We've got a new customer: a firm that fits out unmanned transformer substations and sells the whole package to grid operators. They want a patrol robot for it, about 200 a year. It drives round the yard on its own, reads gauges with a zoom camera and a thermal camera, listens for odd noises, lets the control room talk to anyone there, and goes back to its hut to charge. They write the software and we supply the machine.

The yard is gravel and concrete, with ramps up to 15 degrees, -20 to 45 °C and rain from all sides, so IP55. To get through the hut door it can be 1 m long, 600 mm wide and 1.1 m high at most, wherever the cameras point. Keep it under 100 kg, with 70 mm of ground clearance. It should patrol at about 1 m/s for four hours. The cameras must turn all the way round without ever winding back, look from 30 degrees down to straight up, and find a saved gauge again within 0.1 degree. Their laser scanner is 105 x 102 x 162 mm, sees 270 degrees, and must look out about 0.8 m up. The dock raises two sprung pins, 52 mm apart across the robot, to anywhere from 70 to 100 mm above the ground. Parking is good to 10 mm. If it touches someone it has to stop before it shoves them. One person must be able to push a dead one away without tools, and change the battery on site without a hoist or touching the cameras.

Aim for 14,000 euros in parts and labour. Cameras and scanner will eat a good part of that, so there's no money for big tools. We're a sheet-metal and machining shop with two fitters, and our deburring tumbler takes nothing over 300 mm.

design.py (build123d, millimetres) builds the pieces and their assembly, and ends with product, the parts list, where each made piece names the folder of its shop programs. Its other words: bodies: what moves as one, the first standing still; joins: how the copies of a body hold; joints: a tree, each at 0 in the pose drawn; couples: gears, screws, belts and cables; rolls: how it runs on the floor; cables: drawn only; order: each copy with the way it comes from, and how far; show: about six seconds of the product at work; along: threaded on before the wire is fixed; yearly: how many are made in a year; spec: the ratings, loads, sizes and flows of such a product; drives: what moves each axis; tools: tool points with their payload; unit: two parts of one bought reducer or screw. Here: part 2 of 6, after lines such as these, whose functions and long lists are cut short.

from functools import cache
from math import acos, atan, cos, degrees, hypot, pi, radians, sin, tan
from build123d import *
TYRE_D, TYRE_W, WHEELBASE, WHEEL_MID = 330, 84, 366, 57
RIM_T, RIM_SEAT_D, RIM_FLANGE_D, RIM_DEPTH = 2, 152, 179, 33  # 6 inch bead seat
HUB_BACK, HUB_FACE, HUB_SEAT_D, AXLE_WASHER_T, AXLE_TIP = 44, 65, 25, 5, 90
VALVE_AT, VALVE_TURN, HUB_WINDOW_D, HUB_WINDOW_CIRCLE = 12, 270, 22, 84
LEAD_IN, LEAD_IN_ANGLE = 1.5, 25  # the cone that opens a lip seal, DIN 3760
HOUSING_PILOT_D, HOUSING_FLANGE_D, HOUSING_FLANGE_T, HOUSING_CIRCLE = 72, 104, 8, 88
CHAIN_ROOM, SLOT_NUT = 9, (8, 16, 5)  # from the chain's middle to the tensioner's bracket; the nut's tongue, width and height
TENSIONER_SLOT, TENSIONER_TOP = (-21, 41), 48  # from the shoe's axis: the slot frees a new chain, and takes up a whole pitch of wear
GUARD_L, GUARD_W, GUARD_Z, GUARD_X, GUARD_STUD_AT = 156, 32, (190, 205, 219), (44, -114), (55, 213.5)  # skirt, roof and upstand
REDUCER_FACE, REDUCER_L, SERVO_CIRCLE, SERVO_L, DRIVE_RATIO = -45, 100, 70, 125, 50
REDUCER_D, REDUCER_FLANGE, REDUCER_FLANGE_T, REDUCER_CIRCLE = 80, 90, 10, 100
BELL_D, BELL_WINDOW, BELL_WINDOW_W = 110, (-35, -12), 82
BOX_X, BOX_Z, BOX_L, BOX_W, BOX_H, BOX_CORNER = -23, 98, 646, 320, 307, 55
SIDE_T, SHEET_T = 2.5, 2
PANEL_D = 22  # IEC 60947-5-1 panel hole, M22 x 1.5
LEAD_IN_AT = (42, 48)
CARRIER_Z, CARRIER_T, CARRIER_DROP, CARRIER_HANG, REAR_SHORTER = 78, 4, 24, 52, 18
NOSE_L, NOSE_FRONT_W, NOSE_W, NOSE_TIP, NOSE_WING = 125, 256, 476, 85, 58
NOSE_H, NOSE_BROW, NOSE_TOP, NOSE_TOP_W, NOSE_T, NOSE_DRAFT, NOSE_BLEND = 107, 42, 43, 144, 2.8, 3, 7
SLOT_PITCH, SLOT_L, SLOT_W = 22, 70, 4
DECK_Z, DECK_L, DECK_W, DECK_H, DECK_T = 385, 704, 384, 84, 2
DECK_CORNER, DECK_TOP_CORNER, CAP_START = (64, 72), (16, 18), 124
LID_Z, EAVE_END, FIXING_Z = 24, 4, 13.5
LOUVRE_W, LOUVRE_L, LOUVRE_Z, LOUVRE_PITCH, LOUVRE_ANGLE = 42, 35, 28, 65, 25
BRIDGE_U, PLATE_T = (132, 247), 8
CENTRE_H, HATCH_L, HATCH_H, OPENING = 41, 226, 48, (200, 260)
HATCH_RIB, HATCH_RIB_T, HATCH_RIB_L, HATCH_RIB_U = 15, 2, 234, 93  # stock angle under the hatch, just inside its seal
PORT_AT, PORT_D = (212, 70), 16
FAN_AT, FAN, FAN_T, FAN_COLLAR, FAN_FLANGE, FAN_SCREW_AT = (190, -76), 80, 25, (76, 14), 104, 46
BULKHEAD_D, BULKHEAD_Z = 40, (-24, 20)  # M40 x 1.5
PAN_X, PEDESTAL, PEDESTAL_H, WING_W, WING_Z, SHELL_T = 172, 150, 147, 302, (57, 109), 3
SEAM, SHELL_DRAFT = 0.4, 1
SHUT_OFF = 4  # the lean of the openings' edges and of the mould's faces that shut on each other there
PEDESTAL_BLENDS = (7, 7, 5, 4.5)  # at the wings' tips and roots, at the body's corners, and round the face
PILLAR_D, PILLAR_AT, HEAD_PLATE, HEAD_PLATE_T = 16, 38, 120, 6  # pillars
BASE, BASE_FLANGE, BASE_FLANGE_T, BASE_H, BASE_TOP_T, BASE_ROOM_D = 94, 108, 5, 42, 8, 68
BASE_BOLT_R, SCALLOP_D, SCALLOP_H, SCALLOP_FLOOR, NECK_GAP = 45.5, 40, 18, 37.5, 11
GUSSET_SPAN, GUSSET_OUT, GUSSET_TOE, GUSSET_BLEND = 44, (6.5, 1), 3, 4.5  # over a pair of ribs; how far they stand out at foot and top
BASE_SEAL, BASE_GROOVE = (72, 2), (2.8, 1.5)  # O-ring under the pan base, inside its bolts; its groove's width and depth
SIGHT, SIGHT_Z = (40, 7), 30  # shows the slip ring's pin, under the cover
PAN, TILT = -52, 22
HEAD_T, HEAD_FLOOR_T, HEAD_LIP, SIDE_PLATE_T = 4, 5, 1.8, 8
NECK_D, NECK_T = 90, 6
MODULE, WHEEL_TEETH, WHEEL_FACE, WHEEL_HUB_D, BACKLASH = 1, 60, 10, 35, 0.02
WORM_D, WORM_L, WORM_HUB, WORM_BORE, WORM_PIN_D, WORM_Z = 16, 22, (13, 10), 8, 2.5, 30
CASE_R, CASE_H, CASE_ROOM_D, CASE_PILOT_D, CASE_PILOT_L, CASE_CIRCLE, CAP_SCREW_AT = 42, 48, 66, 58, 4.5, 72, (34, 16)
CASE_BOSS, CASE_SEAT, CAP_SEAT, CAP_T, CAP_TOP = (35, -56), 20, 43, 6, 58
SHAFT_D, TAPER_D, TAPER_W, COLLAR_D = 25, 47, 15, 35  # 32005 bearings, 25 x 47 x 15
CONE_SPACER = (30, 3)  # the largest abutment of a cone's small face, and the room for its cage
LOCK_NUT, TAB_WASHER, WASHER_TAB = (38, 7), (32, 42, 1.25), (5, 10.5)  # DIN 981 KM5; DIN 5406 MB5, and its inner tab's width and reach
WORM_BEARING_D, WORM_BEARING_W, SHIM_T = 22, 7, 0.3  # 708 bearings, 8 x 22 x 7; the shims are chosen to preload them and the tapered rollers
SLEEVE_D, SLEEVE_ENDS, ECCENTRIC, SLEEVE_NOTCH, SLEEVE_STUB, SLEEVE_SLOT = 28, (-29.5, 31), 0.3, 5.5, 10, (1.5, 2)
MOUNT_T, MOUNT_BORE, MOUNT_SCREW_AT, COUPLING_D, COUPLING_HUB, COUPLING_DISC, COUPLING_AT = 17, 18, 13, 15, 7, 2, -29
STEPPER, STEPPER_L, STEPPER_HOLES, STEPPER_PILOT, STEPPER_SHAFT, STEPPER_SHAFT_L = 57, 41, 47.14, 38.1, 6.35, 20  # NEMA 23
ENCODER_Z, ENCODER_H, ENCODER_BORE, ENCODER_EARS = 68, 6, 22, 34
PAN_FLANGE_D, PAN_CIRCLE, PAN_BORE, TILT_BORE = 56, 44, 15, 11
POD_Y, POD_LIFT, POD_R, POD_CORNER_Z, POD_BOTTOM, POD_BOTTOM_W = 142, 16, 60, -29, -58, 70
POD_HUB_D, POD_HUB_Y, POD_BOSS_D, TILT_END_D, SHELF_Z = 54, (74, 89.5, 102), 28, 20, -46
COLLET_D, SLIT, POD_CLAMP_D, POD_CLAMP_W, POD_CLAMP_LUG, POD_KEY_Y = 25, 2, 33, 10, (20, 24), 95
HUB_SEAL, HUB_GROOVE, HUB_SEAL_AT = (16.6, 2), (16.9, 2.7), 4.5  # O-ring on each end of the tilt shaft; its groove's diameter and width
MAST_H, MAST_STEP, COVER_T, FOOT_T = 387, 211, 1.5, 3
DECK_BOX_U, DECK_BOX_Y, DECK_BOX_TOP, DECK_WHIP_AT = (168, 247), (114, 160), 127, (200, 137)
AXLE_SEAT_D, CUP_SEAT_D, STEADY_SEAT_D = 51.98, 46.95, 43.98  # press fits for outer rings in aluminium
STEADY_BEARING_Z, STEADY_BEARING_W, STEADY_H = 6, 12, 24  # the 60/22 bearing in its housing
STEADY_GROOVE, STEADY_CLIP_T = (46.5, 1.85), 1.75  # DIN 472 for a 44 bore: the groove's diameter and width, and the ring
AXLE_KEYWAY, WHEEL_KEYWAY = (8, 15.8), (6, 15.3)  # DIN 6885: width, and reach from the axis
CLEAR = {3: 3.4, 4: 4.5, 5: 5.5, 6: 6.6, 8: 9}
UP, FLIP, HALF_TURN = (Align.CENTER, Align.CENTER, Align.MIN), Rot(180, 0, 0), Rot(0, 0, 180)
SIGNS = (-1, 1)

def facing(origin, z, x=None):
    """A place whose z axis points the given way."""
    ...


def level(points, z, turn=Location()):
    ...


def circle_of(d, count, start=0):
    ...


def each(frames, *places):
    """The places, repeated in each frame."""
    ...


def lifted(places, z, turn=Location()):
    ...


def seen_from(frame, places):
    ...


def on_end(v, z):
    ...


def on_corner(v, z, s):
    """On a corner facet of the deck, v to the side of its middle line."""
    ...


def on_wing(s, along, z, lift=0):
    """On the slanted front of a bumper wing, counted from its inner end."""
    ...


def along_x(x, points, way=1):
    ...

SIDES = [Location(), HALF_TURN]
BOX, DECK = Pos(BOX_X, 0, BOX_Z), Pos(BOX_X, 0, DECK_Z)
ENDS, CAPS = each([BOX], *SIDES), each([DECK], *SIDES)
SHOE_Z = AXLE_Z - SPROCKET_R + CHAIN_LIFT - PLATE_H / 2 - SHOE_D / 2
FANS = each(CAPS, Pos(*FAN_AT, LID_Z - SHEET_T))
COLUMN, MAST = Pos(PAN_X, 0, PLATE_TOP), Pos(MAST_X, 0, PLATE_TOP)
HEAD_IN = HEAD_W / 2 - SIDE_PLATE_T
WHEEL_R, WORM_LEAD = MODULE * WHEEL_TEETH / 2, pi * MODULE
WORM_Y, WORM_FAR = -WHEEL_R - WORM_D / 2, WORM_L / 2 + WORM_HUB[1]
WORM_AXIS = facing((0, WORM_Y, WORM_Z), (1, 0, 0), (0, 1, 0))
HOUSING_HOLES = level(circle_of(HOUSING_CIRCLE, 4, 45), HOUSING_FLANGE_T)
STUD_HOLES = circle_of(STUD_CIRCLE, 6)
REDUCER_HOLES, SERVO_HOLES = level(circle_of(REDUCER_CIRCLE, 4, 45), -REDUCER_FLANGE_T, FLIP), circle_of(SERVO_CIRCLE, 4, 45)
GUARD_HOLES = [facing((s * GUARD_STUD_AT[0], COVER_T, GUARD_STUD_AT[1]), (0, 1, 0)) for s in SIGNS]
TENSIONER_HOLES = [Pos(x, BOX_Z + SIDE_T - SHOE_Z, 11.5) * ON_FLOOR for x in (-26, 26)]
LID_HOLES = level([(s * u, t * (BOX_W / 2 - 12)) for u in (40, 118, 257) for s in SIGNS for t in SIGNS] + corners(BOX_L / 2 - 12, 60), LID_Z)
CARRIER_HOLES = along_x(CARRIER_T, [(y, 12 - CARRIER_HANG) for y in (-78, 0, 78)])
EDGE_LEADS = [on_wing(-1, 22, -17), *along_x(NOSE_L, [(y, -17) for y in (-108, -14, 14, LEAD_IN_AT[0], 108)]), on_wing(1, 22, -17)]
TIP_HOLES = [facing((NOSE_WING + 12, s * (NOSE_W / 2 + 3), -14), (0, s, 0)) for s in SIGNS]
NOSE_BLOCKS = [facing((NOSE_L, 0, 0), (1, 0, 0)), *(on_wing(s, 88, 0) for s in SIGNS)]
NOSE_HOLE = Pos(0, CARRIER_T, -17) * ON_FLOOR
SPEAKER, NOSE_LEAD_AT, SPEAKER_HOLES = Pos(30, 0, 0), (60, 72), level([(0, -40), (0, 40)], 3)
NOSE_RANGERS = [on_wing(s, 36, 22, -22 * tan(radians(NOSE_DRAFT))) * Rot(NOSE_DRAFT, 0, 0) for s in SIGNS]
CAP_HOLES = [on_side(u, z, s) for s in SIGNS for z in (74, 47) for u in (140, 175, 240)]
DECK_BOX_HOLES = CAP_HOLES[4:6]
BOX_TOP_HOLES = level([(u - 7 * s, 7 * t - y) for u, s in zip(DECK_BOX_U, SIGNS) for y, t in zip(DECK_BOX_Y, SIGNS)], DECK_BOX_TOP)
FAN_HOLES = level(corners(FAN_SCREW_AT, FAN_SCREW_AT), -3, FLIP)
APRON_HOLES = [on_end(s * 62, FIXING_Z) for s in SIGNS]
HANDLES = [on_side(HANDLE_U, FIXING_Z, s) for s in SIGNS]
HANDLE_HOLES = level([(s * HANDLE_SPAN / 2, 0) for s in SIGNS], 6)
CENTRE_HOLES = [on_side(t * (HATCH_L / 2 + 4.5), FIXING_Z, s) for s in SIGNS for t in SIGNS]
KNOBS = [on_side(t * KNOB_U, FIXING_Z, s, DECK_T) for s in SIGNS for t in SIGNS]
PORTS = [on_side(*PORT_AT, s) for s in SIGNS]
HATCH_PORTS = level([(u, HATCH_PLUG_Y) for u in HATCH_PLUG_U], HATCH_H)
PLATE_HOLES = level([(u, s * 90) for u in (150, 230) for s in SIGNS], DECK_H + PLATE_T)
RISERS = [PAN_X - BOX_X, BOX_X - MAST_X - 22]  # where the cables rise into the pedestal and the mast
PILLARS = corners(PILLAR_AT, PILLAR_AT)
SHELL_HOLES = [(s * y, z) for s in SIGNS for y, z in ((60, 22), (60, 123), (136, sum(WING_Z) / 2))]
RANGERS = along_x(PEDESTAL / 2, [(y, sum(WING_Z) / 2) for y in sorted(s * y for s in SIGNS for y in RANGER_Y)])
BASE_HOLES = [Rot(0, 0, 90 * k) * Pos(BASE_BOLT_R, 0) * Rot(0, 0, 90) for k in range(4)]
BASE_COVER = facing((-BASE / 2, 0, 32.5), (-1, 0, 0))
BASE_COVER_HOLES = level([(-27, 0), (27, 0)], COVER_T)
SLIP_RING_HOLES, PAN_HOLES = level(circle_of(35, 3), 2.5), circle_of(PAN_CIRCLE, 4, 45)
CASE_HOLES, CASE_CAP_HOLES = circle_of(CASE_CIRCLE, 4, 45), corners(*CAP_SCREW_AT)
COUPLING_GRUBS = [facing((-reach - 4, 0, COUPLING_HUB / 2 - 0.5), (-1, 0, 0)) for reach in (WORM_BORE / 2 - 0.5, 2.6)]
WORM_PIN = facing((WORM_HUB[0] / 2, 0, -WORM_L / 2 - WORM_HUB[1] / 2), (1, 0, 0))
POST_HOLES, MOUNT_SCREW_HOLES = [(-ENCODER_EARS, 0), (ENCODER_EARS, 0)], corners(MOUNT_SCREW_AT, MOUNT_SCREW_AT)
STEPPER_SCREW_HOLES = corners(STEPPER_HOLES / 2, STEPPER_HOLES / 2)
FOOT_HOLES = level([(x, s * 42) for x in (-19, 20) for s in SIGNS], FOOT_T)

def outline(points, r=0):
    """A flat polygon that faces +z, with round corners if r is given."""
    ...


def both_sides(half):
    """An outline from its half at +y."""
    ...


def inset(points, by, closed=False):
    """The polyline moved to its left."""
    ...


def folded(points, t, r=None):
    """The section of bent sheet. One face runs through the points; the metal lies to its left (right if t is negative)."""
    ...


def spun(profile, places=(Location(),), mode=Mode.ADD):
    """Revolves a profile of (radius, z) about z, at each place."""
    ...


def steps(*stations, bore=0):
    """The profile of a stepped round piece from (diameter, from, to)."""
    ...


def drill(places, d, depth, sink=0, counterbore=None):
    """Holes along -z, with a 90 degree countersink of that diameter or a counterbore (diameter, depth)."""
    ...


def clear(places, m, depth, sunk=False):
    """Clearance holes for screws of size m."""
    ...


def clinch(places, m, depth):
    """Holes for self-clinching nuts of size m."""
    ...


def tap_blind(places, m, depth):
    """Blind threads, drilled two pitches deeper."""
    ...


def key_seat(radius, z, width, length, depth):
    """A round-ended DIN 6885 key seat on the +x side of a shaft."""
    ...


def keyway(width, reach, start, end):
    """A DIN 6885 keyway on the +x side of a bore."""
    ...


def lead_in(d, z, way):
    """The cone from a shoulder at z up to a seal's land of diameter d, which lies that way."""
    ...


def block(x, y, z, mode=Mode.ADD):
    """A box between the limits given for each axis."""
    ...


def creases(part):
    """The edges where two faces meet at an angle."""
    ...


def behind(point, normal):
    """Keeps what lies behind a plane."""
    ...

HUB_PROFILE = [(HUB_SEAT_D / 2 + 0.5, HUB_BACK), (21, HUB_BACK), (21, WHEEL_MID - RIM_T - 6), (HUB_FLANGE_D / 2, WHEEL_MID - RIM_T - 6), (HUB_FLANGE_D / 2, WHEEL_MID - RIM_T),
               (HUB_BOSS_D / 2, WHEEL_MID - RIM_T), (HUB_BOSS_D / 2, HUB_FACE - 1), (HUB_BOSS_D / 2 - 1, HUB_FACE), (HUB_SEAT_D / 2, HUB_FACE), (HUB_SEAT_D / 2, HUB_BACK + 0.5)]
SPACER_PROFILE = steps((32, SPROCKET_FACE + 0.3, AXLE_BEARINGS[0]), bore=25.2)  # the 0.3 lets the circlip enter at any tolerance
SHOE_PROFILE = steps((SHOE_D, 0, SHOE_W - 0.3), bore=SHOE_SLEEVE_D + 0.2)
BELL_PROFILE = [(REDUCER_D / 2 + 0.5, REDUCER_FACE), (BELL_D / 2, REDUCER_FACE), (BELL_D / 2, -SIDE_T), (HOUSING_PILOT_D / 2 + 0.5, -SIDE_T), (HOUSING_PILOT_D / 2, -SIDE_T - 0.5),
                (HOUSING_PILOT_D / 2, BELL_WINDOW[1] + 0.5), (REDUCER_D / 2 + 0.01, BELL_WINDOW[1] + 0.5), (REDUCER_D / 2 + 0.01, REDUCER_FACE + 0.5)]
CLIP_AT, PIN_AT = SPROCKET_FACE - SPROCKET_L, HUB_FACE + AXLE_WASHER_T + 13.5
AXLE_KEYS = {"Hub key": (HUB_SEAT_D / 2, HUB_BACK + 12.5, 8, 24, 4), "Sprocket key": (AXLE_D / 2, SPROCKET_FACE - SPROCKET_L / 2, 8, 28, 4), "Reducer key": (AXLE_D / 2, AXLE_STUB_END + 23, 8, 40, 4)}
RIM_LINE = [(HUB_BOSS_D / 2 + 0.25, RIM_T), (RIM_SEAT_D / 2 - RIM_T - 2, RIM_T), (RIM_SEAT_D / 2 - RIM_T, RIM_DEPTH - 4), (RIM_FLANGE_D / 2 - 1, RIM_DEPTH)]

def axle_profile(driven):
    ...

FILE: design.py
def make_axle(driven):
    """Ends in M14 x 1.5 outboard; a driven one runs on into the reducer."""
    with BuildPart() as axle:
        spun(axle_profile(driven))
        for seat in list(AXLE_KEYS.values())[:2 + driven]:
            key_seat(*seat)
        drill([facing((7, 0, PIN_AT), (1, 0, 0))], 3.2, 14)
    return axle.part


def make_axle_spacer():
    with BuildPart() as spacer:
        spun(SPACER_PROFILE)
    return spacer.part


def make_hub():
    with BuildPart() as hub:
        spun(HUB_PROFILE)
        keyway(*AXLE_KEYWAY, HUB_BACK, HUB_FACE)
        drill(level(STUD_HOLES, WHEEL_MID), 8, 10)
        drill(level(circle_of(HUB_WINDOW_CIRCLE, 6, 30), WHEEL_MID), HUB_WINDOW_D, 10)
    return hub.part


def make_rim(outer):
    """Half of a split rim; the outer half has the valve hole."""
    with BuildPart() as rim:
        revolve(Plane.XZ * folded(RIM_LINE, -RIM_T, 4), Axis.Z)
        clear(level(STUD_HOLES, RIM_T), 8, RIM_T)
        if outer:
            drill([VALVE], 11.5, 8)
    return rim.part


VALVE = Rot(0, 0, VALVE_TURN) * facing((RIM_SEAT_D / 2 - 6, 0, VALVE_AT), (-1, 0, 0))


def bell_window():
    low, high = BELL_WINDOW
    with BuildSketch(Plane.YZ) as window:
        with Locations((0, (low + high) / 2)):
            RectangleRounded(BELL_WINDOW_W, high - low, 6.5)
    return window.sketch


def make_reducer_bell():
    """Centres the reducer on the axle housing's spigot, and is the nut for that housing's screws; the chain runs through its window."""
    with BuildPart() as bell:
        spun(BELL_PROFILE)
        extrude(bell_window(), BELL_D, both=True, mode=Mode.SUBTRACT)
        drill(lifted(HOUSING_HOLES, -HOUSING_FLANGE_T - SIDE_T), 6, 16)
        drill(each([Pos(0, 0, REDUCER_FACE)], *lifted(REDUCER_HOLES, -REDUCER_FLANGE_T)), 6, 16)
    return bell.part


def make_chain_guard():
    """Roofs the chain's top run; its upstand lies on the side wall, at y = 0. Two make up a side, so that they pass between the cross rails."""
    skirt, roof, top = GUARD_Z
    with BuildPart() as guard:
        extrude(Plane.YZ * folded([(0, top), (0, roof), (GUARD_W - COVER_T, roof), (GUARD_W - COVER_T, skirt)], COVER_T), GUARD_L / 2, both=True)
        clear(GUARD_HOLES, 4, COVER_T)
    return guard.part


def make_tensioner_bracket():
    """Origin at the shoe's seat; the slot sets the chain's slack, and keeps the nut from turning."""
    floor, (low, high) = BOX_Z - SHOE_Z, TENSIONER_SLOT
    with BuildPart() as bracket:
        extrude(Plane.YZ * folded([(TENSIONER_TOP, -SIDE_T), (floor, -SIDE_T), (floor, 19)], -SIDE_T), 35, both=True)
        chamfer(bracket.edges().filter_by(Axis.Z).group_by(Axis.Y)[-1], 18)
        with BuildSketch(Plane((0, (low + high) / 2, 0))):
            SlotOverall(high - low, SLOT_NUT[0] + 0.3, rotation=90)
        extrude(amount=-SIDE_T, mode=Mode.SUBTRACT)
        clear(TENSIONER_HOLES, 5, SIDE_T)
    return bracket.part


def make_tensioner_shoe():
    with BuildPart() as shoe:
        spun(SHOE_PROFILE)
    return shoe.part


# ---------------------------------------------------------------- bumpers and nose

WING_L = hypot(NOSE_L - NOSE_TIP, (NOSE_W - NOSE_FRONT_W) / 2)
NOSE_PLAN = both_sides([(NOSE_L, NOSE_FRONT_W / 2), (NOSE_TIP, NOSE_W / 2), (NOSE_WING, NOSE_W / 2), (NOSE_WING, 170), (36, 156), (1, 112)])
NOSE_SLOPE = Vector(NOSE_H - NOSE_BROW, 0, NOSE_L - NOSE_TOP).normalized()
SLOTS = [facing(((NOSE_L + NOSE_TOP) / 2 - 7, k * SLOT_PITCH, (NOSE_H + NOSE_BROW) / 2 + 7 * NOSE_SLOPE.X / NOSE_SLOPE.Z), tuple(NOSE_SLOPE), (0, 1, 0)) for k in range(-2, 3)]


def make_carrier(front):
    """Bumper plate, its top at z = 0, with flanges for the safety edges and one that bolts to the end wall."""
    bend, wall = 2 * CARRIER_T, Pos(0 if front else REAR_SHORTER, 0)
    rim = inset(NOSE_PLAN, bend, True)
    plan = both_sides([*rim[:2], (NOSE_WING, rim[1][1]), *NOSE_PLAN[3:5], (wall.position.X + bend, 116)])
    lips = [(facing((NOSE_L, 0, 0), (1, 0, 0)), NOSE_FRONT_W - 12, CARRIER_DROP), (wall * facing((0, 0, 0), (-1, 0, 0)), 200, CARRIER_HANG)]
    lips += [(on_wing(s, WING_L / 2, 0), WING_L - 14, CARRIER_DROP) for s in SIGNS]
    lips += [(facing((NOSE_WING + 11, s * NOSE_W / 2, 0), (0, s, 0)), 22, CARRIER_DROP) for s in SIGNS]
    with BuildPart() as carrier:
        extrude(outline(plan), -CARRIER_T)
        for place, length, drop in lips:
            across = Plane(place.position, x_dir=Plane(place).z_dir, z_dir=Plane(place).z_dir.cross(Vector(0, 0, 1)))
            extrude(across * folded([(-bend - 2, 0), (0, 0), (0, -drop)], -CARRIER_T), length / 2, both=True)
        clear(each([wall], *CARRIER_HOLES), 6, CARRIER_T)
        clinch(TIP_HOLES, 4, 8)
        drill(each([wall], *along_x(CARRIER_T, [(LEAD_IN_AT[0], LEAD_IN_AT[1] - CARRIER_Z)])), 26, CARRIER_T)
        drill(EDGE_LEADS, 5.5, CARRIER_T)
        if front:
            clear(each(NOSE_BLOCKS, NOSE_HOLE), 4, CARRIER_T)
            clinch(each([SPEAKER], *SPEAKER_HOLES), 4, 8)
            drill([Pos(*NOSE_LEAD_AT)], 20, CARRIER_T)
    return carrier.part


@cache
def nose_body(wall):
    """The nose's outside, or with a wall its inside, down past the trim line."""
    low, flank, back = -10, Vector(0, 1, 1.1).normalized(), Vector(-1, -0.17, 0.12).normalized()
    plan = both_sides([*NOSE_PLAN[:2], (NOSE_WING - 14, NOSE_W / 2), (NOSE_WING - 14, 162), NOSE_PLAN[5]])
    with BuildPart() as scoop:  # over the hump's flank and behind the wing
        block((-10, NOSE_L), (0, NOSE_W), (low - 1, 2 * NOSE_H))
        behind(Vector(NOSE_TOP, NOSE_TOP_W / 2, NOSE_H) - flank * wall, -flank)
        behind(Vector(86, 116, 70) - back * wall, -back)
        fillet(scoop.edges().filter_by(lambda e: 0 < e.center().X < NOSE_L - 1 and 1 < e.center().Y < NOSE_W - 1 and low < e.center().Z < NOSE_H), 10 + wall)
    with BuildPart() as body:
        with BuildSketch(Plane.XY.offset(low)):
            add(outline(inset(plan, low * tan(radians(NOSE_DRAFT)) + wall, True)))
        extrude(amount=NOSE_H - low - wall, taper=NOSE_DRAFT)
        behind(Vector(NOSE_L, 0, NOSE_BROW) - NOSE_SLOPE * wall, NOSE_SLOPE)
        corner = body.vertices().sort_by_distance((NOSE_L, NOSE_FRONT_W / 2, NOSE_BROW))[0]
        for s in SIGNS:
            behind((corner.X, s * corner.Y, corner.Z), (0.72, s * 0.22, 1))
        fillet(body.edges().filter_by(Axis.Y).group_by(Axis.Z)[-1].sort_by(Axis.X)[-1], 30 - wall)
        add([scoop.part, scoop.part.mirror(Plane.XZ)], mode=Mode.SUBTRACT)
        fillet([edge for edge in creases(body.part) if edge.center().Z > low + 0.1], NOSE_BLEND - wall)
    return body.part


def make_nose():
    with BuildPart() as nose:
        add(nose_body(0))
        add(nose_body(NOSE_T), mode=Mode.SUBTRACT)
        behind((0, 0, 0.3), (0, 0, -1))  # it stands on its blocks
        with BuildSketch(*[Plane(slot) for slot in SLOTS]):  # the loudspeaker's grille
            SlotOverall(SLOT_L, SLOT_W, rotation=90)
        extrude(amount=2 * NOSE_T, both=True, mode=Mode.SUBTRACT)
        drill(lifted(NOSE_RANGERS, 1), PANEL_D + 0.5, 8)
    return nose.part


NOSE_BLOCK = (30, 16, 22)


def make_nose_block():
    """Glued inside the nose's wall, which stands at z = 0; y is down."""
    width, height, depth = NOSE_BLOCK
    with BuildPart() as piece:
        extrude(Plane.YZ * outline([(0, -NOSE_T), (-height, -NOSE_T - height * tan(radians(NOSE_DRAFT))), (-height, -NOSE_T - depth), (0, -NOSE_T - depth)]), width / 2, both=True)
        drill([NOSE_HOLE], 4, height + CARRIER_T)
    return piece.part


# ---------------------------------------------------------------- deck

UNDER = DECK_T * 2 ** 0.5  # a facet's thickness, measured level
EAVE_X, EAVE_Y = DECK_L / 2 - UNDER, DECK_W / 2 - UNDER


def deck_plan(z, corner):
    x, y = DECK_L / 2 - z, DECK_W / 2 - z
    return both_sides([(x, y - corner[1]), (x - corner[0], y), (CAP_START, y)])


def trapezoid(half, low, top):
    """Both slopes and the top, from a half width at z = 0."""
    return [(half - low, low), (half - top, top), (top - half, top), (low - half, low)]


def make_lid():
    """Closes the box; its four eaves carry the deck, the handles and the knobs. Cooling air passes it under the bridges, behind the louvres."""
    setback = 2 * SHEET_T * tan(pi / 8)
    x, y = EAVE_X - LID_Z - setback, EAVE_Y - LID_Z - setback
    with BuildPart() as lid:
        extrude(Plane.XY.offset(LID_Z) * outline(both_sides([(x, 106), (267, y), (-267, y), (-x, 106)])), -SHEET_T)
        extrude(Plane.YZ * folded(trapezoid(EAVE_Y, EAVE_END, LID_Z), SHEET_T), 262, both=True)
        extrude(Plane.XZ * folded(trapezoid(EAVE_X, EAVE_END, LID_Z), SHEET_T), 100, both=True)
        with BuildSketch(Plane.XY.offset(LID_Z)):
            RectangleRounded(*OPENING, SHEET_T)
            with Locations((RISERS[0], 0), (-RISERS[1], 0)):
                Circle(BULKHEAD_D / 2 + 0.15)
        extrude(amount=-SHEET_T, mode=Mode.SUBTRACT)
        drill(seen_from(DECK, lifted(FANS, SHEET_T)), FAN_COLLAR[0] + 0.5, SHEET_T)
        clinch(seen_from(DECK, each(FANS, *FAN_HOLES)), 4, 3 + SHEET_T)
        clear(LID_HOLES, 4, SHEET_T)
        clinch(each(SIDES, *each(HANDLES, *HANDLE_HOLES)), 5, 12)
        clinch(KNOBS, 6, 8)
        clinch(CENTRE_HOLES + each(SIDES, *APRON_HOLES), 3, 6)
    return lid.part


def make_coaming():
    """Half of the rim round the battery opening, which presses into the hatch's seal."""
    x, y = OPENING[0] / 2, OPENING[1] / 2
    with BuildPart() as coaming:
        extrude(folded([(0, -y), (x, -y), (x, y), (0, y)], -SHEET_T), CENTRE_H + 1.5 - LID_Z)
    return coaming.part


def make_bridge():
    """Stands on the lid under a deck cap, and carries the pedestal or the mast."""
    with BuildPart() as bridge:
        extrude(Plane.YZ.offset(BRIDGE_U[0]) * folded(trapezoid(EAVE_Y, LID_Z + SHEET_T / 2 ** 0.5, DECK_H), SHEET_T), BRIDGE_U[1] - BRIDGE_U[0])
        with BuildSketch(Plane.XY.offset(DECK_H)):
            with Locations((sum(RISERS) / 2, 0)):
                SlotOverall(62, 40)
        extrude(amount=-SHEET_T, mode=Mode.SUBTRACT)
        clinch(CAP_HOLES, 3, 5)
        drill(PORTS, PORT_D + 4, 5)
        clinch(PLATE_HOLES, 6, PLATE_T + SHEET_T)
    return bridge.part


def make_bridge_web():
    """Closes a bridge toward the hatch, and stiffens it."""
    with BuildPart() as web:
        extrude(outline(trapezoid(EAVE_Y - UNDER - LID_Z - 0.2, 0, DECK_H - SHEET_T - LID_Z), 2), SHEET_T)
    return web.part


def arch(width, length):
    with BuildSketch() as shape:
        Rectangle(width, length - width / 2, align=(Align.CENTER, Align.MIN))
        with Locations((0, length - width / 2)):
            Circle(width / 2)
        split(bisect_by=Plane.XZ, keep=Keep.BOTTOM)
    return shape.sketch


def make_deck_cap():
    """Five facets folded from one blank, with five arched tongues bent inward as louvres."""
    louvres = [*(on_end(k * LOUVRE_PITCH, LOUVRE_Z) for k in (-1, 0, 1)), *(on_corner(0, LOUVRE_Z - 2, s) for s in SIGNS)]
    root, gap = Axis((0, 0, -2 * DECK_T), (-1, 0, 0)), 1.5
    with BuildPart() as form:
        low, high = deck_plan(0, DECK_CORNER), deck_plan(DECK_H, DECK_TOP_CORNER)
        ConvexPolyhedron([*((*p, 0) for p in low), *((*p, DECK_H) for p in high)])
        fillet(form.edges().filter_by(lambda e: 1 < e.center().Z < DECK_H - 1 and e.center().X > CAP_START + 1), 2 * DECK_T)
    with BuildPart() as tongue:
        with BuildSketch(Plane.XZ):
            Rectangle(LOUVRE_W - 2 * gap, DECK_T, align=(Align.CENTER, Align.MAX))
        revolve(axis=root, revolution_arc=LOUVRE_ANGLE)
        extrude(arch(LOUVRE_W - 2 * gap, LOUVRE_L - 2 * gap).rotate(root, LOUVRE_ANGLE), -DECK_T)
    with BuildPart() as cap:
        facets = form.faces().filter_by(lambda f: 1 < f.center().Z < DECK_H - 1 and f.center().X > CAP_START + 1)
        add(Solid.thicken(Shell(facets), -DECK_T))
        for louvre in louvres:
            extrude(louvre * Pos(0, 0, 1) * arch(LOUVRE_W, LOUVRE_L), -DECK_T - 2, mode=Mode.SUBTRACT)
            add(louvre * tongue.part)
        clear(CAP_HOLES + APRON_HOLES, 3, DECK_T)
        drill([*(on_end(s * v, z) for v, z in ((70, 74), (LOUVRE_PITCH / 2, 47)) for s in SIGNS), *(on_corner(t * 9, 64, s) for s in SIGNS for t in SIGNS)], CLEAR[3], DECK_T)  # breathing holes
        clear(each(HANDLES, *HANDLE_HOLES), 5, 10)
        drill(PORTS, PORT_D, DECK_T)
    return cap.part


def make_centre_deck():
    with BuildPart() as deck:
        extrude(Plane.YZ * folded(trapezoid(DECK_W / 2, 0, CENTRE_H), DECK_T), CAP_START - 0.5, both=True)
        with BuildSketch(Plane.XY.offset(CENTRE_H)):
            RectangleRounded(OPENING[0] + 12, OPENING[1] + 12, 6)
        extrude(amount=-DECK_T, mode=Mode.SUBTRACT)
        clear(CENTRE_HOLES, 3, DECK_T)
        drill(KNOBS, 8.5, 6)
    return deck.part


def make_hatch():
    with BuildPart() as hatch:
        extrude(Plane.YZ * folded(trapezoid(DECK_W / 2 + UNDER, UNDER / 2, HATCH_H), DECK_T), HATCH_L / 2, both=True)
        drill(KNOBS, 7.5, DECK_T)
        drill(HATCH_PORTS, PANEL_D, DECK_T)
    return hatch.part


def make_hatch_rib():
    """Keeps the hatch flat against its seal. Angle along y, with its top at z = 0 and its back at x = 0."""
    leg, t = HATCH_RIB, HATCH_RIB_T
    with BuildPart() as rib:
        extrude(Plane.XZ * outline([(0, 0), (leg, 0), (leg, -t), (t, -t), (t, -leg), (0, -leg)]), HATCH_RIB_L / 2, both=True)
    return rib.part


def make_hatch_seal():
    with BuildPart() as seal:
        with BuildSketch():
            RectangleRounded(OPENING[0] + 18, OPENING[1] + 18, 8)
            RectangleRounded(OPENING[0] - 12, OPENING[1] - 12, 6, mode=Mode.SUBTRACT)
        extrude(amount=HATCH_H - DECK_T - CENTRE_H)
    return seal.part


def make_top_plate(rear):
    """The pale plate on a deck cap, under the pedestal or the mast."""
    x, y = DECK_L / 2 - DECK_H + 2, DECK_W / 2 - DECK_H + 2
    with BuildPart() as plate:
        extrude(Plane.XY.offset(DECK_H) * outline(both_sides([(x, y - DECK_TOP_CORNER[1]), (x - DECK_TOP_CORNER[0], y), (CAP_START - 4, y)]), 2), PLATE_T)
        clear(PLATE_HOLES, 6, PLATE_T, sunk=True)
        drill([Pos(RISERS[rear], 0, DECK_H + PLATE_T)], 30, PLATE_T)
        if rear:
            drill(seen_from(CAPS[1], each([MAST], *FOOT_HOLES)), 5, FOOT_T + PLATE_T)
        else:
            clear(seen_from(CAPS[0], each([COLUMN], *level(PILLARS, -PLATE_T, FLIP))), 6, PLATE_T, sunk=True)
    return plate.part


def deck_box_plan():
    (near, far), (inner, outer) = DECK_BOX_U, DECK_BOX_Y
    return outline([(near, -outer), (far, -outer), (far, -inner), (near, -inner)], 3)


def make_deck_box():
    """Carries an antenna on the rear left facet; the lead enters by the port under it."""
    (near, far), (inner, outer), slope = DECK_BOX_U, DECK_BOX_Y, DECK_W / 2
    with BuildPart() as box:
        extrude(deck_box_plan(), DECK_BOX_TOP - SHELL_T)
        block((near + 14, far - 14), (-inner - SHELL_T, SHELL_T - outer), (0, DECK_BOX_TOP), Mode.SUBTRACT)
        behind((0, -slope, 0), (0, 1, -1))
        drill(lifted(CAP_HOLES[1:3], 2.5), 6.5, 3)  # room for the deck's screws and the grommet
        drill(lifted(PORTS[:1], 1.5), PORT_D + 3.6, 3)
        drill(lifted(DECK_BOX_HOLES, 40), CLEAR[3], 41, counterbore=(6.5, 34))
        drill(lifted(BOX_TOP_HOLES, -SHELL_T), 5, 9)
    return box.part


def make_box_top():
    with BuildPart() as top:
        extrude(Plane.XY.offset(DECK_BOX_TOP) * deck_box_plan(), -SHELL_T)
        clear(BOX_TOP_HOLES, 4, SHELL_T)
        drill([Pos(DECK_WHIP_AT[0], -DECK_WHIP_AT[1], DECK_BOX_TOP)], 12.4, SHELL_T)
    return top.part


# ---------------------------------------------------------------- pedestal

PILLAR_THREAD = 16
PILLAR_PROFILE = [(0, 0), (PILLAR_D / 2 - 0.5, 0), (PILLAR_D / 2, 0.5), (PILLAR_D / 2, PEDESTAL_H - 0.5), (PILLAR_D / 2 - 0.5, PEDESTAL_H), (0, PEDESTAL_H)]


def make_pillar():
    with BuildPart() as pillar:
        spun(PILLAR_PROFILE)
        tap_blind([FLIP, Pos(0, 0, PEDESTAL_H)], 6, PILLAR_THREAD)
    return pillar.part


def drafted(s, wall):
    """The cross-shaped body of a pedestal half, from the seam to its face, so far inside its skin."""
    half, wing, (low, high), top = PEDESTAL / 2, WING_W / 2, WING_Z, PEDESTAL_H - 0.3
    side = [(half, 0), (half, low), (wing, low), (wing, high), (half, high), (half, top)]
    tip, root, corner, face = PEDESTAL_BLENDS
    with BuildPart() as body:
        with BuildSketch(Plane((s * SEAM, 0, 0), x_dir=(0, s, 0), z_dir=(s, 0, 0))):
            add(outline(inset([*side, *((-y, z) for y, z in side[::-1])], wall, True)))
        extrude(amount=half - SEAM - wall, taper=SHELL_DRAFT)
        for radius, spots in ((tip - wall, side[2:4]), (root + wall, side[1::3]), (corner - wall, side[::5])):
            fillet([body.edges().sort_by_distance((s * half / 2, t * y, z))[0] for y, z in spots for t in SIGNS], radius)
        fillet(body.faces().sort_by(Axis.X)[-1 if s > 0 else 0].edges(), face - wall)
    return body.part


@cache
def pedestal_outside(s):
    """The rear half has six deep screw wells."""
    with BuildPart() as body:
        add(drafted(s, 0))
        if s < 0:
            spun([(0, 5), (3.8, 5), (5, PEDESTAL / 2), (0, PEDESTAL / 2)], along_x(0, SHELL_HOLES, -1), Mode.SUBTRACT)
    return body.part


def pedestal_opening(s):
    """The way for the pillars through a half's floor and roof; it widens toward the seam."""
    reach = PILLAR_AT + PILLAR_D / 2 + 0.3
    return outline(both_sides([(s * x, reach + (PILLAR_AT - x) * tan(radians(SHUT_OFF))) for x in (reach, -reach)]), PILLAR_D / 2)


def bolt_head_room():
    """Notches in the roof for the heads of the pan base's bolts."""
    with BuildSketch() as room:
        with Locations(*BASE_HOLES):
            Circle(7)
    return room.sketch


def make_pedestal_shell(s):
    """Front (s = 1) or rear half of the cover, which closes round the four pillars."""
    half, boss = PEDESTAL / 2, 4.3 if s > 0 else 5.8
    with BuildPart() as room:
        add(drafted(s, SHELL_T))
        spun([(0, 0), (boss, 0), (boss + 1.3, half), (0, half)], along_x(0, SHELL_HOLES, s), Mode.SUBTRACT)
    with BuildPart() as shell:
        add(pedestal_outside(s))
        add(room.part, mode=Mode.SUBTRACT)
        spun(steps((2 * boss, 0, 2 * SEAM)), along_x(0, SHELL_HOLES, s))  # the bosses meet, and keep the seam even
        extrude(pedestal_opening(s), PEDESTAL_H, mode=Mode.SUBTRACT)
        extrude(Plane.XY.offset(PEDESTAL_H) * bolt_head_room(), -6, mode=Mode.SUBTRACT)
        if s > 0:
            spun([(0, 0), (2.5, 0), (2.5, 7), (1.8, half - SHELL_T), (0, half - SHELL_T)], along_x(0, SHELL_HOLES), Mode.SUBTRACT)
            drill(RANGERS, PANEL_D + 0.5, SHELL_T)
        else:
            clear(along_x(-5, SHELL_HOLES, -1), 4, 5)
    return shell.part


def make_head_plate():
    with BuildPart() as plate:
        with BuildSketch():
            RectangleRounded(HEAD_PLATE, HEAD_PLATE, 6)
            Circle(10, mode=Mode.SUBTRACT)
        extrude(amount=-HEAD_PLATE_T)
        clear(level(PILLARS, 0), 6, HEAD_PLATE_T, sunk=True)
        clear(BASE_HOLES, 6, HEAD_PLATE_T)
        drill(SLIP_RING_HOLES, 3, 10)
    return plate.part


def base_plan(size):
    with BuildSketch() as plan:
        RectangleRounded(size, size, 10)
    return plan.sketch


def gusset_plan():
    with BuildSketch() as plan:
        add(base_plan(BASE))
        for turn in (0, 90):
            Rectangle(BASE + 2 * GUSSET_OUT[0], GUSSET_SPAN, rotation=turn)
        fillet(plan.vertices().filter_by(lambda v: abs(hypot(v.X, v.Y) - hypot(BASE, GUSSET_SPAN) / 2) < 0.01), GUSSET_BLEND)
    return plan.sketch

def make_pan_base():
    """Each nut's recess lies between two sloping ribs; an O-ring under it seals the slip ring's room."""
    foot, top = (BASE / 2 + out for out in GUSSET_OUT)
    with BuildPart() as base:
        extrude(Plane.XY.offset(BASE_FLANGE_T) * gusset_plan(), SCALLOP_H)
        for x, y in circle_of(2, 4):
            behind((x * foot, y * foot, BASE_FLANGE_T + GUSSET_TOE), (x * (SCALLOP_H - GUSSET_TOE), y * (SCALLOP_H - GUSSET_TOE), foot - top))
        extrude(base_plan(BASE_FLANGE), BASE_FLANGE_T)
        extrude(base_plan(BASE), BASE_H)
        fillet(base.edges().group_by(Axis.Z)[-1], 2)
        with BuildSketch(Plane(facing((-BASE / 2, 0, SIGHT_Z), (-1, 0, 0)))):
            SlotOverall(*SIGHT)
        extrude(amount=-20, mode=Mode.SUBTRACT)
        spun(steps((SCALLOP_D, BASE_FLANGE_T, BASE_FLANGE_T + SCALLOP_H)), level(circle_of(2 * SCALLOP_FLOOR + SCALLOP_D, 4), 0), Mode.SUBTRACT)
        drill([FLIP], 24, BASE_H, counterbore=(BASE_ROOM_D, BASE_H - BASE_TOP_T))
        spun(steps((sum(BASE_SEAL) + BASE_GROOVE[0], 0, BASE_GROOVE[1]), bore=sum(BASE_SEAL) - BASE_GROOVE[0]), mode=Mode.SUBTRACT)
        clear(lifted(BASE_HOLES, BASE_FLANGE_T), 6, BASE_FLANGE_T)
        clear(level(PAN_HOLES, BASE_H), 5, BASE_TOP_T)
        tap_blind(lifted(each([BASE_COVER], *BASE_COVER_HOLES), -COVER_T), 3, 6)
    return base.part


def make_base_cover():
    with BuildPart() as cover:
        with BuildSketch():
            RectangleRounded(66, 15, 2)
        extrude(amount=COVER_T)
        clear(BASE_COVER_HOLES, 3, COVER_T)
    return cover.part


# ---------------------------------------------------------------- worm gear cases

# Gears, shafts, bearings and their seats lie inside the head
CONE_Z, WHEEL_KEY = CASE_SEAT - TAPER_W, (SHAFT_D / 2, (CASE_SEAT + CAP_SEAT) / 2, 6, 16, 3.5)
WHEEL_FOOT, WHEEL_TOP, WORM_END = CASE_SEAT + CONE_SPACER[1], CAP_SEAT - CONE_SPACER[1] - SHIM_T, WORM_FAR + WORM_BEARING_W
CONE_SPACER_PROFILE = steps((CONE_SPACER[0], 0, CONE_SPACER[1]), bore=SHAFT_D + 0.1)
TAB_SLOT = (SHAFT_D / 2, CAP_TOP + 6, WASHER_TAB[0] + 1, 16, SHAFT_D / 2 - WASHER_TAB[1] + 0.2)  # through the thread, for the washer's inner tab
WORM_ROOT, LEAD_ANGLE, CAP_PILOT_Z = WORM_D / 2 - 1.25 * MODULE, degrees(atan(MODULE / WORM_D)), 45
CAP_PROFILE = [(20.5, CAP_SEAT - 2), (27, CAP_SEAT - 2), (27, CAP_PILOT_Z), (CASE_ROOM_D / 2 - 0.6, CAP_PILOT_Z), (CASE_ROOM_D / 2 - 0.02, CAP_PILOT_Z + 0.6), (CASE_ROOM_D / 2 - 0.02, CASE_H), (CASE_R, CASE_H), (CASE_R, CASE_H + CAP_T),
               (29, CASE_H + CAP_T), (29, CAP_TOP), (TAPER_D / 2 + 0.5, CAP_TOP), (CUP_SEAT_D / 2, CAP_TOP - 0.5), (CUP_SEAT_D / 2, CAP_SEAT), (20.5, CAP_SEAT)]
WORM_FLAT, WORM_SHAFT_END = 0.5, COUPLING_AT - COUPLING_HUB + 0.5
WORM_SLIP_R = WORM_BORE / 2 - 0.005  # g6: the far journal slides into its bearing, whose ring the preload holds against the collar
WORM_SHAFT_PROFILE = [(0, WORM_SHAFT_END), (WORM_BORE / 2 - 0.4, WORM_SHAFT_END), (WORM_BORE / 2, WORM_SHAFT_END + 0.4), (WORM_BORE / 2, WORM_L / 2), (6, WORM_L / 2), (6, WORM_FAR - 0.5), (5.5, WORM_FAR),
                      (WORM_SLIP_R, WORM_FAR), (WORM_SLIP_R, WORM_END - 0.4), (WORM_SLIP_R - 0.4, WORM_END), (0, WORM_END)]
SLEEVE_PROFILE = [(0, SLEEVE_ENDS[0]), (SLEEVE_D / 2 - 0.01, SLEEVE_ENDS[0]), (SLEEVE_D / 2 - 0.01, SLEEVE_ENDS[1] - 0.8), (SLEEVE_D / 2 - 0.8, SLEEVE_ENDS[1]), (3.1, SLEEVE_ENDS[1]), (3.1, SLEEVE_ENDS[1] + 2.5),
                  (4, SLEEVE_ENDS[1] + 2.5), (4, SLEEVE_ENDS[1] + SLEEVE_STUB - 0.7), (3.3, SLEEVE_ENDS[1] + SLEEVE_STUB), (0, SLEEVE_ENDS[1] + SLEEVE_STUB)]  # ends in M8
MOUNT_SPIGOT, MOUNT_NOSE, MOUNT_NOSE_D = CASE_R + SLEEVE_ENDS[0] - 0.5, CASE_R - WORM_END - SHIM_T, WORM_BEARING_D - 1
WORM_CREST = -PAN % (360 / WHEEL_TEETH) * WHEEL_TEETH / 360 * WORM_LEAD  # where the thread meets a gap of the wheel
GROOVE_TIP = WORM_LEAD / 2 - 2.5 * MODULE * tan(radians(20))
SLIP_R = ENCODER_BORE / 2 - 0.015  # the encoder's ring and the steady bearing slide on
JOURNAL = [*lead_in(COLLAR_D, CONE_Z, -1)[::-1], (SHAFT_D / 2 - 0.005, CONE_Z), (SHAFT_D / 2 - 0.005, CAP_TOP - 3), (11.4, CAP_TOP - 3), (11.4, CAP_TOP - 0.5), (SHAFT_D / 2, CAP_TOP - 0.5), (SHAFT_D / 2, ENCODER_Z - 0.8),
           (SHAFT_D / 2 - 0.8, ENCODER_Z), (SLIP_R, ENCODER_Z)]  # bearing seats and M25 x 1.5
PAN_FOOT = -HEAD_FLOOR_T - NECK_GAP
PAN_SHAFT_PROFILE = [(PAN_BORE / 2, PAN_FOOT - 3), (11.5, PAN_FOOT - 3), (11.98, PAN_FOOT - 2.5), (11.98, PAN_FOOT), (PAN_FLANGE_D / 2, PAN_FOOT), (PAN_FLANGE_D / 2, PAN_FOOT + 7), (COLLAR_D / 2, PAN_FOOT + 7), *JOURNAL,
                     (SLIP_R, ENCODER_Z + 5), (ENCODER_BORE / 2 - 0.5, ENCODER_Z + 5.5), (PAN_BORE / 2, ENCODER_Z + 5.5)]
END_R, END_GROOVE = TILT_END_D / 2 - 0.01, [POD_HUB_Y[0] + HUB_SEAL_AT + s * HUB_GROOVE[1] / 2 for s in SIGNS]
TILT_END = [(END_R, POD_HUB_Y[0]), (END_R, END_GROOVE[0]), *((HUB_GROOVE[0] / 2, y) for y in END_GROOVE), (END_R, END_GROOVE[1]), (END_R, POD_HUB_Y[2] - 0.7), (TILT_END_D / 2 - 0.7, POD_HUB_Y[2]), (TILT_BORE / 2, POD_HUB_Y[2])]
STEADY_LAND = HEAD_IN + POD_HUB_Y[0] - (ENCODER_BORE - TILT_END_D) / 2 / tan(radians(LEAD_IN_ANGLE))  # a cone leads the steady seal on to it
TILT_SHAFT_PROFILE = [*((r, HEAD_IN - y) for r, y in TILT_END[::-1]), (COLLAR_D / 2, HEAD_IN - POD_HUB_Y[0]), *JOURNAL, (SLIP_R, STEADY_LAND), *((r, HEAD_IN + y) for r, y in TILT_END)]
POD_KEYS = [(TILT_END_D / 2, HEAD_IN + s * POD_KEY_Y, 5, 10, 3) for s in SIGNS]  # under the clamps, inside the pods
SHAFT_WINDOW = (ENCODER_BORE / 2, HEAD_IN + 28, 10, 36, 8)  # the pods' leads enter here, from behind
TUBE_SLOT = (3, 8, 3.5)  # width, length, depth
NECK_PROFILE = [(CASE_PILOT_D / 2, 0), (CASE_PILOT_D / 2, -NECK_T), (NECK_D / 2 - 2, -NECK_T), (NECK_D / 2, 2 - NECK_T), (NECK_D / 2, 0)]
STEADY_CLIP_Z = STEADY_BEARING_Z + STEADY_BEARING_W
STEADY_GROOVE_Z = (STEADY_CLIP_Z + STEADY_GROOVE[1], STEADY_CLIP_Z)
STEADY_PROFILE = [(18, -3), (CASE_PILOT_D / 2 - 1, -3), (CASE_PILOT_D / 2 - 0.5, -2.5), (CASE_PILOT_D / 2 - 0.5, 0), (CASE_R, 0), (CASE_R, 9), (27, 9), (27, STEADY_H), (22.5, STEADY_H),
                  (STEADY_SEAT_D / 2, STEADY_H - 0.5), (STEADY_SEAT_D / 2, STEADY_GROOVE_Z[0]), *((STEADY_GROOVE[0] / 2, z) for z in STEADY_GROOVE_Z), (STEADY_SEAT_D / 2, STEADY_CLIP_Z),
                  (STEADY_SEAT_D / 2, STEADY_BEARING_Z), (17.5, STEADY_BEARING_Z), (17.5, -2.5)]
POD_FLANGE_T, COLLET_FROM, POD_HUB_L = POD_Y - POD_R - POD_HUB_Y[0], POD_HUB_Y[1] - POD_HUB_Y[0], POD_HUB_Y[2] - POD_HUB_Y[0]
HUB_LEAD_IN = 1.5  # eases the bore over the O-ring
COLLET_SLOTS = ((POD_KEYS[0][2] + 0.06, COLLET_FROM + 0.3, 1), (SLIT, COLLET_FROM + 1.5, -1))  # width, start and side of the key's slot and of the slit
POD_HUB_PROFILE = [(TILT_END_D / 2 + 0.6, 0), (POD_HUB_D / 2, 0), (POD_HUB_D / 2, POD_FLANGE_T), (POD_BOSS_D / 2 - 0.02, POD_FLANGE_T), (POD_BOSS_D / 2 - 0.02, COLLET_FROM - 0.5), (POD_BOSS_D / 2 - 0.5, COLLET_FROM),
                   (COLLET_D / 2, COLLET_FROM), (COLLET_D / 2, POD_HUB_L - 0.4), (COLLET_D / 2 - 0.4, POD_HUB_L), (TILT_END_D / 2, POD_HUB_L), (TILT_END_D / 2, HUB_LEAD_IN)]


def case_plan():
    with BuildSketch() as plan:
        Circle(CASE_R)
        add(outline([(-CASE_R, CASE_BOSS[1]), CASE_BOSS, (CASE_BOSS[0], 0), (-CASE_R, 0)]))
        fillet(plan.vertices().filter_by(lambda v: v.X > 0 and v.Y < -20), 7)
    return plan.sketch


def make_gear_case():
    end = facing((-CASE_R, WORM_Y, WORM_Z), (-1, 0, 0), (0, 1, 0))
    with BuildPart() as case:
        extrude(case_plan(), CASE_H)
        spun(steps((CASE_PILOT_D - 0.04, -CASE_PILOT_L, 0)))
        spun(steps((CUP_SEAT_D, -CASE_PILOT_L, CASE_SEAT), (41, CASE_SEAT, CASE_SEAT + 3), (CASE_ROOM_D, CASE_SEAT + 3, CASE_H)), mode=Mode.SUBTRACT)
        spun(steps((SLEEVE_D + 0.02, -CASE_R, SLEEVE_ENDS[1]), (8.4, SLEEVE_ENDS[1], CASE_R)), [WORM_AXIS * Pos(0, ECCENTRIC)], Mode.SUBTRACT)
        tap_blind(each([end], *level(MOUNT_SCREW_HOLES, 0)), 3, 7)
        tap_blind(level(CASE_HOLES, 0, FLIP), 5, 11)
        tap_blind(level(CASE_CAP_HOLES, CASE_H), 4, 7.5)
    return case.part


def make_worm_sleeve():
    """Carries both of the worm's bearings off its own axis. Turned by the slot in its stub, it sets the worm into the wheel until no play is left; a nut locks it."""
    tip = SLEEVE_ENDS[1] + SLEEVE_STUB
    with BuildPart() as sleeve:
        spun(SLEEVE_PROFILE)
        spun(steps((WORM_BEARING_D, SLEEVE_ENDS[0], WORM_END), (18, WORM_END, WORM_END + 0.5)), [Pos(0, -ECCENTRIC)], Mode.SUBTRACT)
        block((SLEEVE_NOTCH, SLEEVE_D), (-SLEEVE_D, SLEEVE_D), (-WORM_FAR, WORM_FAR), Mode.SUBTRACT)  # the wheel reaches in here
        block((-5, 5), (-SLEEVE_SLOT[0] / 2, SLEEVE_SLOT[0] / 2), (tip - SLEEVE_SLOT[1], tip), Mode.SUBTRACT)
    return sleeve.part


def make_gear_cap():
    with BuildPart() as cap:
        spun(CAP_PROFILE)
        clear(level(CASE_CAP_HOLES, CASE_H + CAP_T), 4, CAP_T)
        drill(level(POST_HOLES, CASE_H + CAP_T), 3, CAP_T)
    return cap.part


def mount_plan():
    with BuildSketch() as plan:
        RectangleRounded(STEPPER, STEPPER, 4)
    return plan.sketch


def make_motor_mount():
    """Its spigot sits in the case's bore and its pilot centres the stepper on the worm; its nose preloads the worm's bearings."""
    with BuildPart() as mount:
        extrude(mount_plan(), MOUNT_T)
        spun(steps((SLEEVE_D - 0.02, -MOUNT_SPIGOT, 0)), [Pos(0, -ECCENTRIC)])
        spun(steps((MOUNT_NOSE_D, -MOUNT_NOSE, 0)))
        drill([Pos(0, 0, MOUNT_T)], MOUNT_BORE, MOUNT_T + MOUNT_NOSE, counterbore=(STEPPER_PILOT, 2))
        drill(level(MOUNT_SCREW_HOLES, MOUNT_T), CLEAR[3], MOUNT_T, counterbore=(6, MOUNT_T - 6))
        drill(level(STEPPER_SCREW_HOLES, MOUNT_T), 4, MOUNT_T)
    return mount.part


def make_worm_shaft():
    """The worm is pinned against its collar; the flat takes the coupling's set screw."""
    with BuildPart() as shaft:
        spun(WORM_SHAFT_PROFILE)
        drill([WORM_PIN], WORM_PIN_D, WORM_HUB[0])
        block((-WORM_BORE, WORM_FLAT - WORM_BORE / 2), (-4, 4), (WORM_SHAFT_END, COUPLING_AT), Mode.SUBTRACT)
    return shaft.part


@cache
def make_worm():
    """Stock worm with one right-hand start, hardened and ground."""
    flank, tip = 2.25 * MODULE + 0.3, GROOVE_TIP / 2
    mouth, start = tip + flank * tan(radians(20)), WORM_CREST - 5.5 * WORM_LEAD
    with BuildPart() as groove:
        with BuildLine() as path:
            Helix(WORM_LEAD, WORM_LEAD, WORM_ROOT)
        sweep(Plane.XZ * outline([(WORM_ROOT, -tip), (WORM_ROOT + flank, -mouth), (WORM_ROOT + flank, mouth), (WORM_ROOT, tip)]), path.line, is_frenet=True)
    with BuildPart() as worm:
        spun(steps((WORM_D + 2 * MODULE, -WORM_L / 2, WORM_L / 2)))
        for k in range(10):
            add(Pos(0, 0, start + k * WORM_LEAD) * groove.part, mode=Mode.SUBTRACT)
        spun([(0, -WORM_FAR), (5.5, -WORM_FAR), (WORM_HUB[0] / 2, 1 - WORM_FAR), (WORM_HUB[0] / 2, -WORM_L / 2), (0, -WORM_L / 2)])
        drill([Pos(0, 0, WORM_L / 2)], WORM_BORE, WORM_L + WORM_HUB[1])
        drill([WORM_PIN], WORM_PIN_D, WORM_HUB[0])
    return worm.part


@cache
def make_worm_wheel():
    """Stock wheel, throated so that it bears on the worm along a line. It is keyed, clamped between the spacers of the two bearing cones, and runs in grease."""
    base, root, tip, hob = WHEEL_R * cos(radians(20)), WHEEL_R - 1.25 * MODULE, WHEEL_R + 1.5 * MODULE, 5 * MODULE - WORM_Y
    involute = lambda r: tan(acos(base / r)) - acos(base / r)
    half = lambda r: (pi * MODULE / 2 + BACKLASH) / 2 / WHEEL_R - involute(WHEEL_R) + involute(r)
    rise, fall = ([(r * cos(half(r)), s * r * sin(half(r))) for r in (root, WHEEL_R, tip - 0.1)] for s in SIGNS)
    with BuildPart() as gap:  # as an oversize hob leaves it
        with BuildSketch():
            with BuildLine():
                ThreePointArc(*rise)
                ThreePointArc(*fall)
                Line(rise[0], fall[0])
                Line(rise[-1], fall[-1])
            make_face()
        revolve(axis=Axis((hob, 0, 0), (0, 1, 0)), revolution_arc=90)
    tilted = Pos(hob, 0, WORM_Z) * Rot(-LEAD_ANGLE, 0, 0) * Rot(0, -45, 0) * Pos(-hob, 0)
    with BuildPart() as wheel:
        spun(steps((WHEEL_HUB_D, WHEEL_FOOT, WORM_Z - WHEEL_FACE / 2), (2 * tip, WORM_Z - WHEEL_FACE / 2, WORM_Z + WHEEL_FACE / 2), (WHEEL_HUB_D, WORM_Z + WHEEL_FACE / 2, WHEEL_TOP)))
        with Locations((0, 0, WORM_Z)):
            Torus(-WORM_Y, WORM_D / 2 - MODULE, mode=Mode.SUBTRACT)
        add([Rot(0, 0, 360 * k / WHEEL_TEETH) * tilted * gap.part for k in range(WHEEL_TEETH)], mode=Mode.SUBTRACT)
        drill([Pos(0, 0, WHEEL_FOOT) * FLIP], SHAFT_D, WHEEL_TOP - WHEEL_FOOT, sink=SHAFT_D + 1)
        keyway(*WHEEL_KEYWAY, WHEEL_FOOT, WHEEL_TOP)
    return wheel.part


def make_cone_spacer():
    """Bears on a cone's small face, and keeps the wheel's hub clear of its cage."""
    with BuildPart() as spacer:
        spun(CONE_SPACER_PROFILE)
    return spacer.part


@cache
def make_coupling_half(motor):
    """Oldham coupling: the worm's hub with the sliding disc, or the motor's hub with its tongue."""
    with BuildPart() as hub:
        spun(steps((COUPLING_D, 0, COUPLING_HUB + COUPLING_DISC * (not motor))))
        if motor:
            block((-2, 2), (-7, 7), (COUPLING_HUB, COUPLING_HUB + COUPLING_DISC - 0.3))
        else:
            block((-2, 2), (-COUPLING_D, COUPLING_D), (COUPLING_HUB, COUPLING_HUB + COUPLING_DISC), Mode.SUBTRACT)
        drill([FLIP], STEPPER_SHAFT if motor else WORM_BORE, COUPLING_HUB - 0.4)
        drill(lifted([COUPLING_GRUBS[motor]], 1), 3, 6)
    return hub.part


def make_pan_shaft():
    with BuildPart() as shaft:
        spun(PAN_SHAFT_PROFILE)
        key_seat(*WHEEL_KEY)
        key_seat(*TAB_SLOT)
        drill(level(PAN_HOLES, PAN_FOOT, FLIP), 5, 7)
    return shaft.part


def make_tilt_shaft():
    with BuildPart() as shaft:
        spun(TILT_SHAFT_PROFILE)
        for seat in (WHEEL_KEY, TAB_SLOT, *POD_KEYS):
            key_seat(*seat)
        radius, z, width, length, depth = SHAFT_WINDOW
        with BuildSketch(Plane.YZ.offset(depth - radius)):
            with Locations((0, z)):
                SlotOverall(length, width, rotation=90)
        extrude(amount=-depth - 1, mode=Mode.SUBTRACT)
    return shaft.part


def make_neck_ring():
    with BuildPart() as ring:
        spun(NECK_PROFILE)
        clear(level(CASE_HOLES, -NECK_T, FLIP), 5, NECK_T, sunk=True)
    return ring.part


def make_steady_housing():
    """Floats 0.5 on its plate, and centres on the tilt shaft before it is tightened. A circlip keeps the bearing in when the warm seat lets go; the shaft floats in the inner ring."""
    with BuildPart() as housing:
        spun(STEADY_PROFILE)
        drill(level(CASE_HOLES, 0, FLIP), 5, 9)
    return housing.part
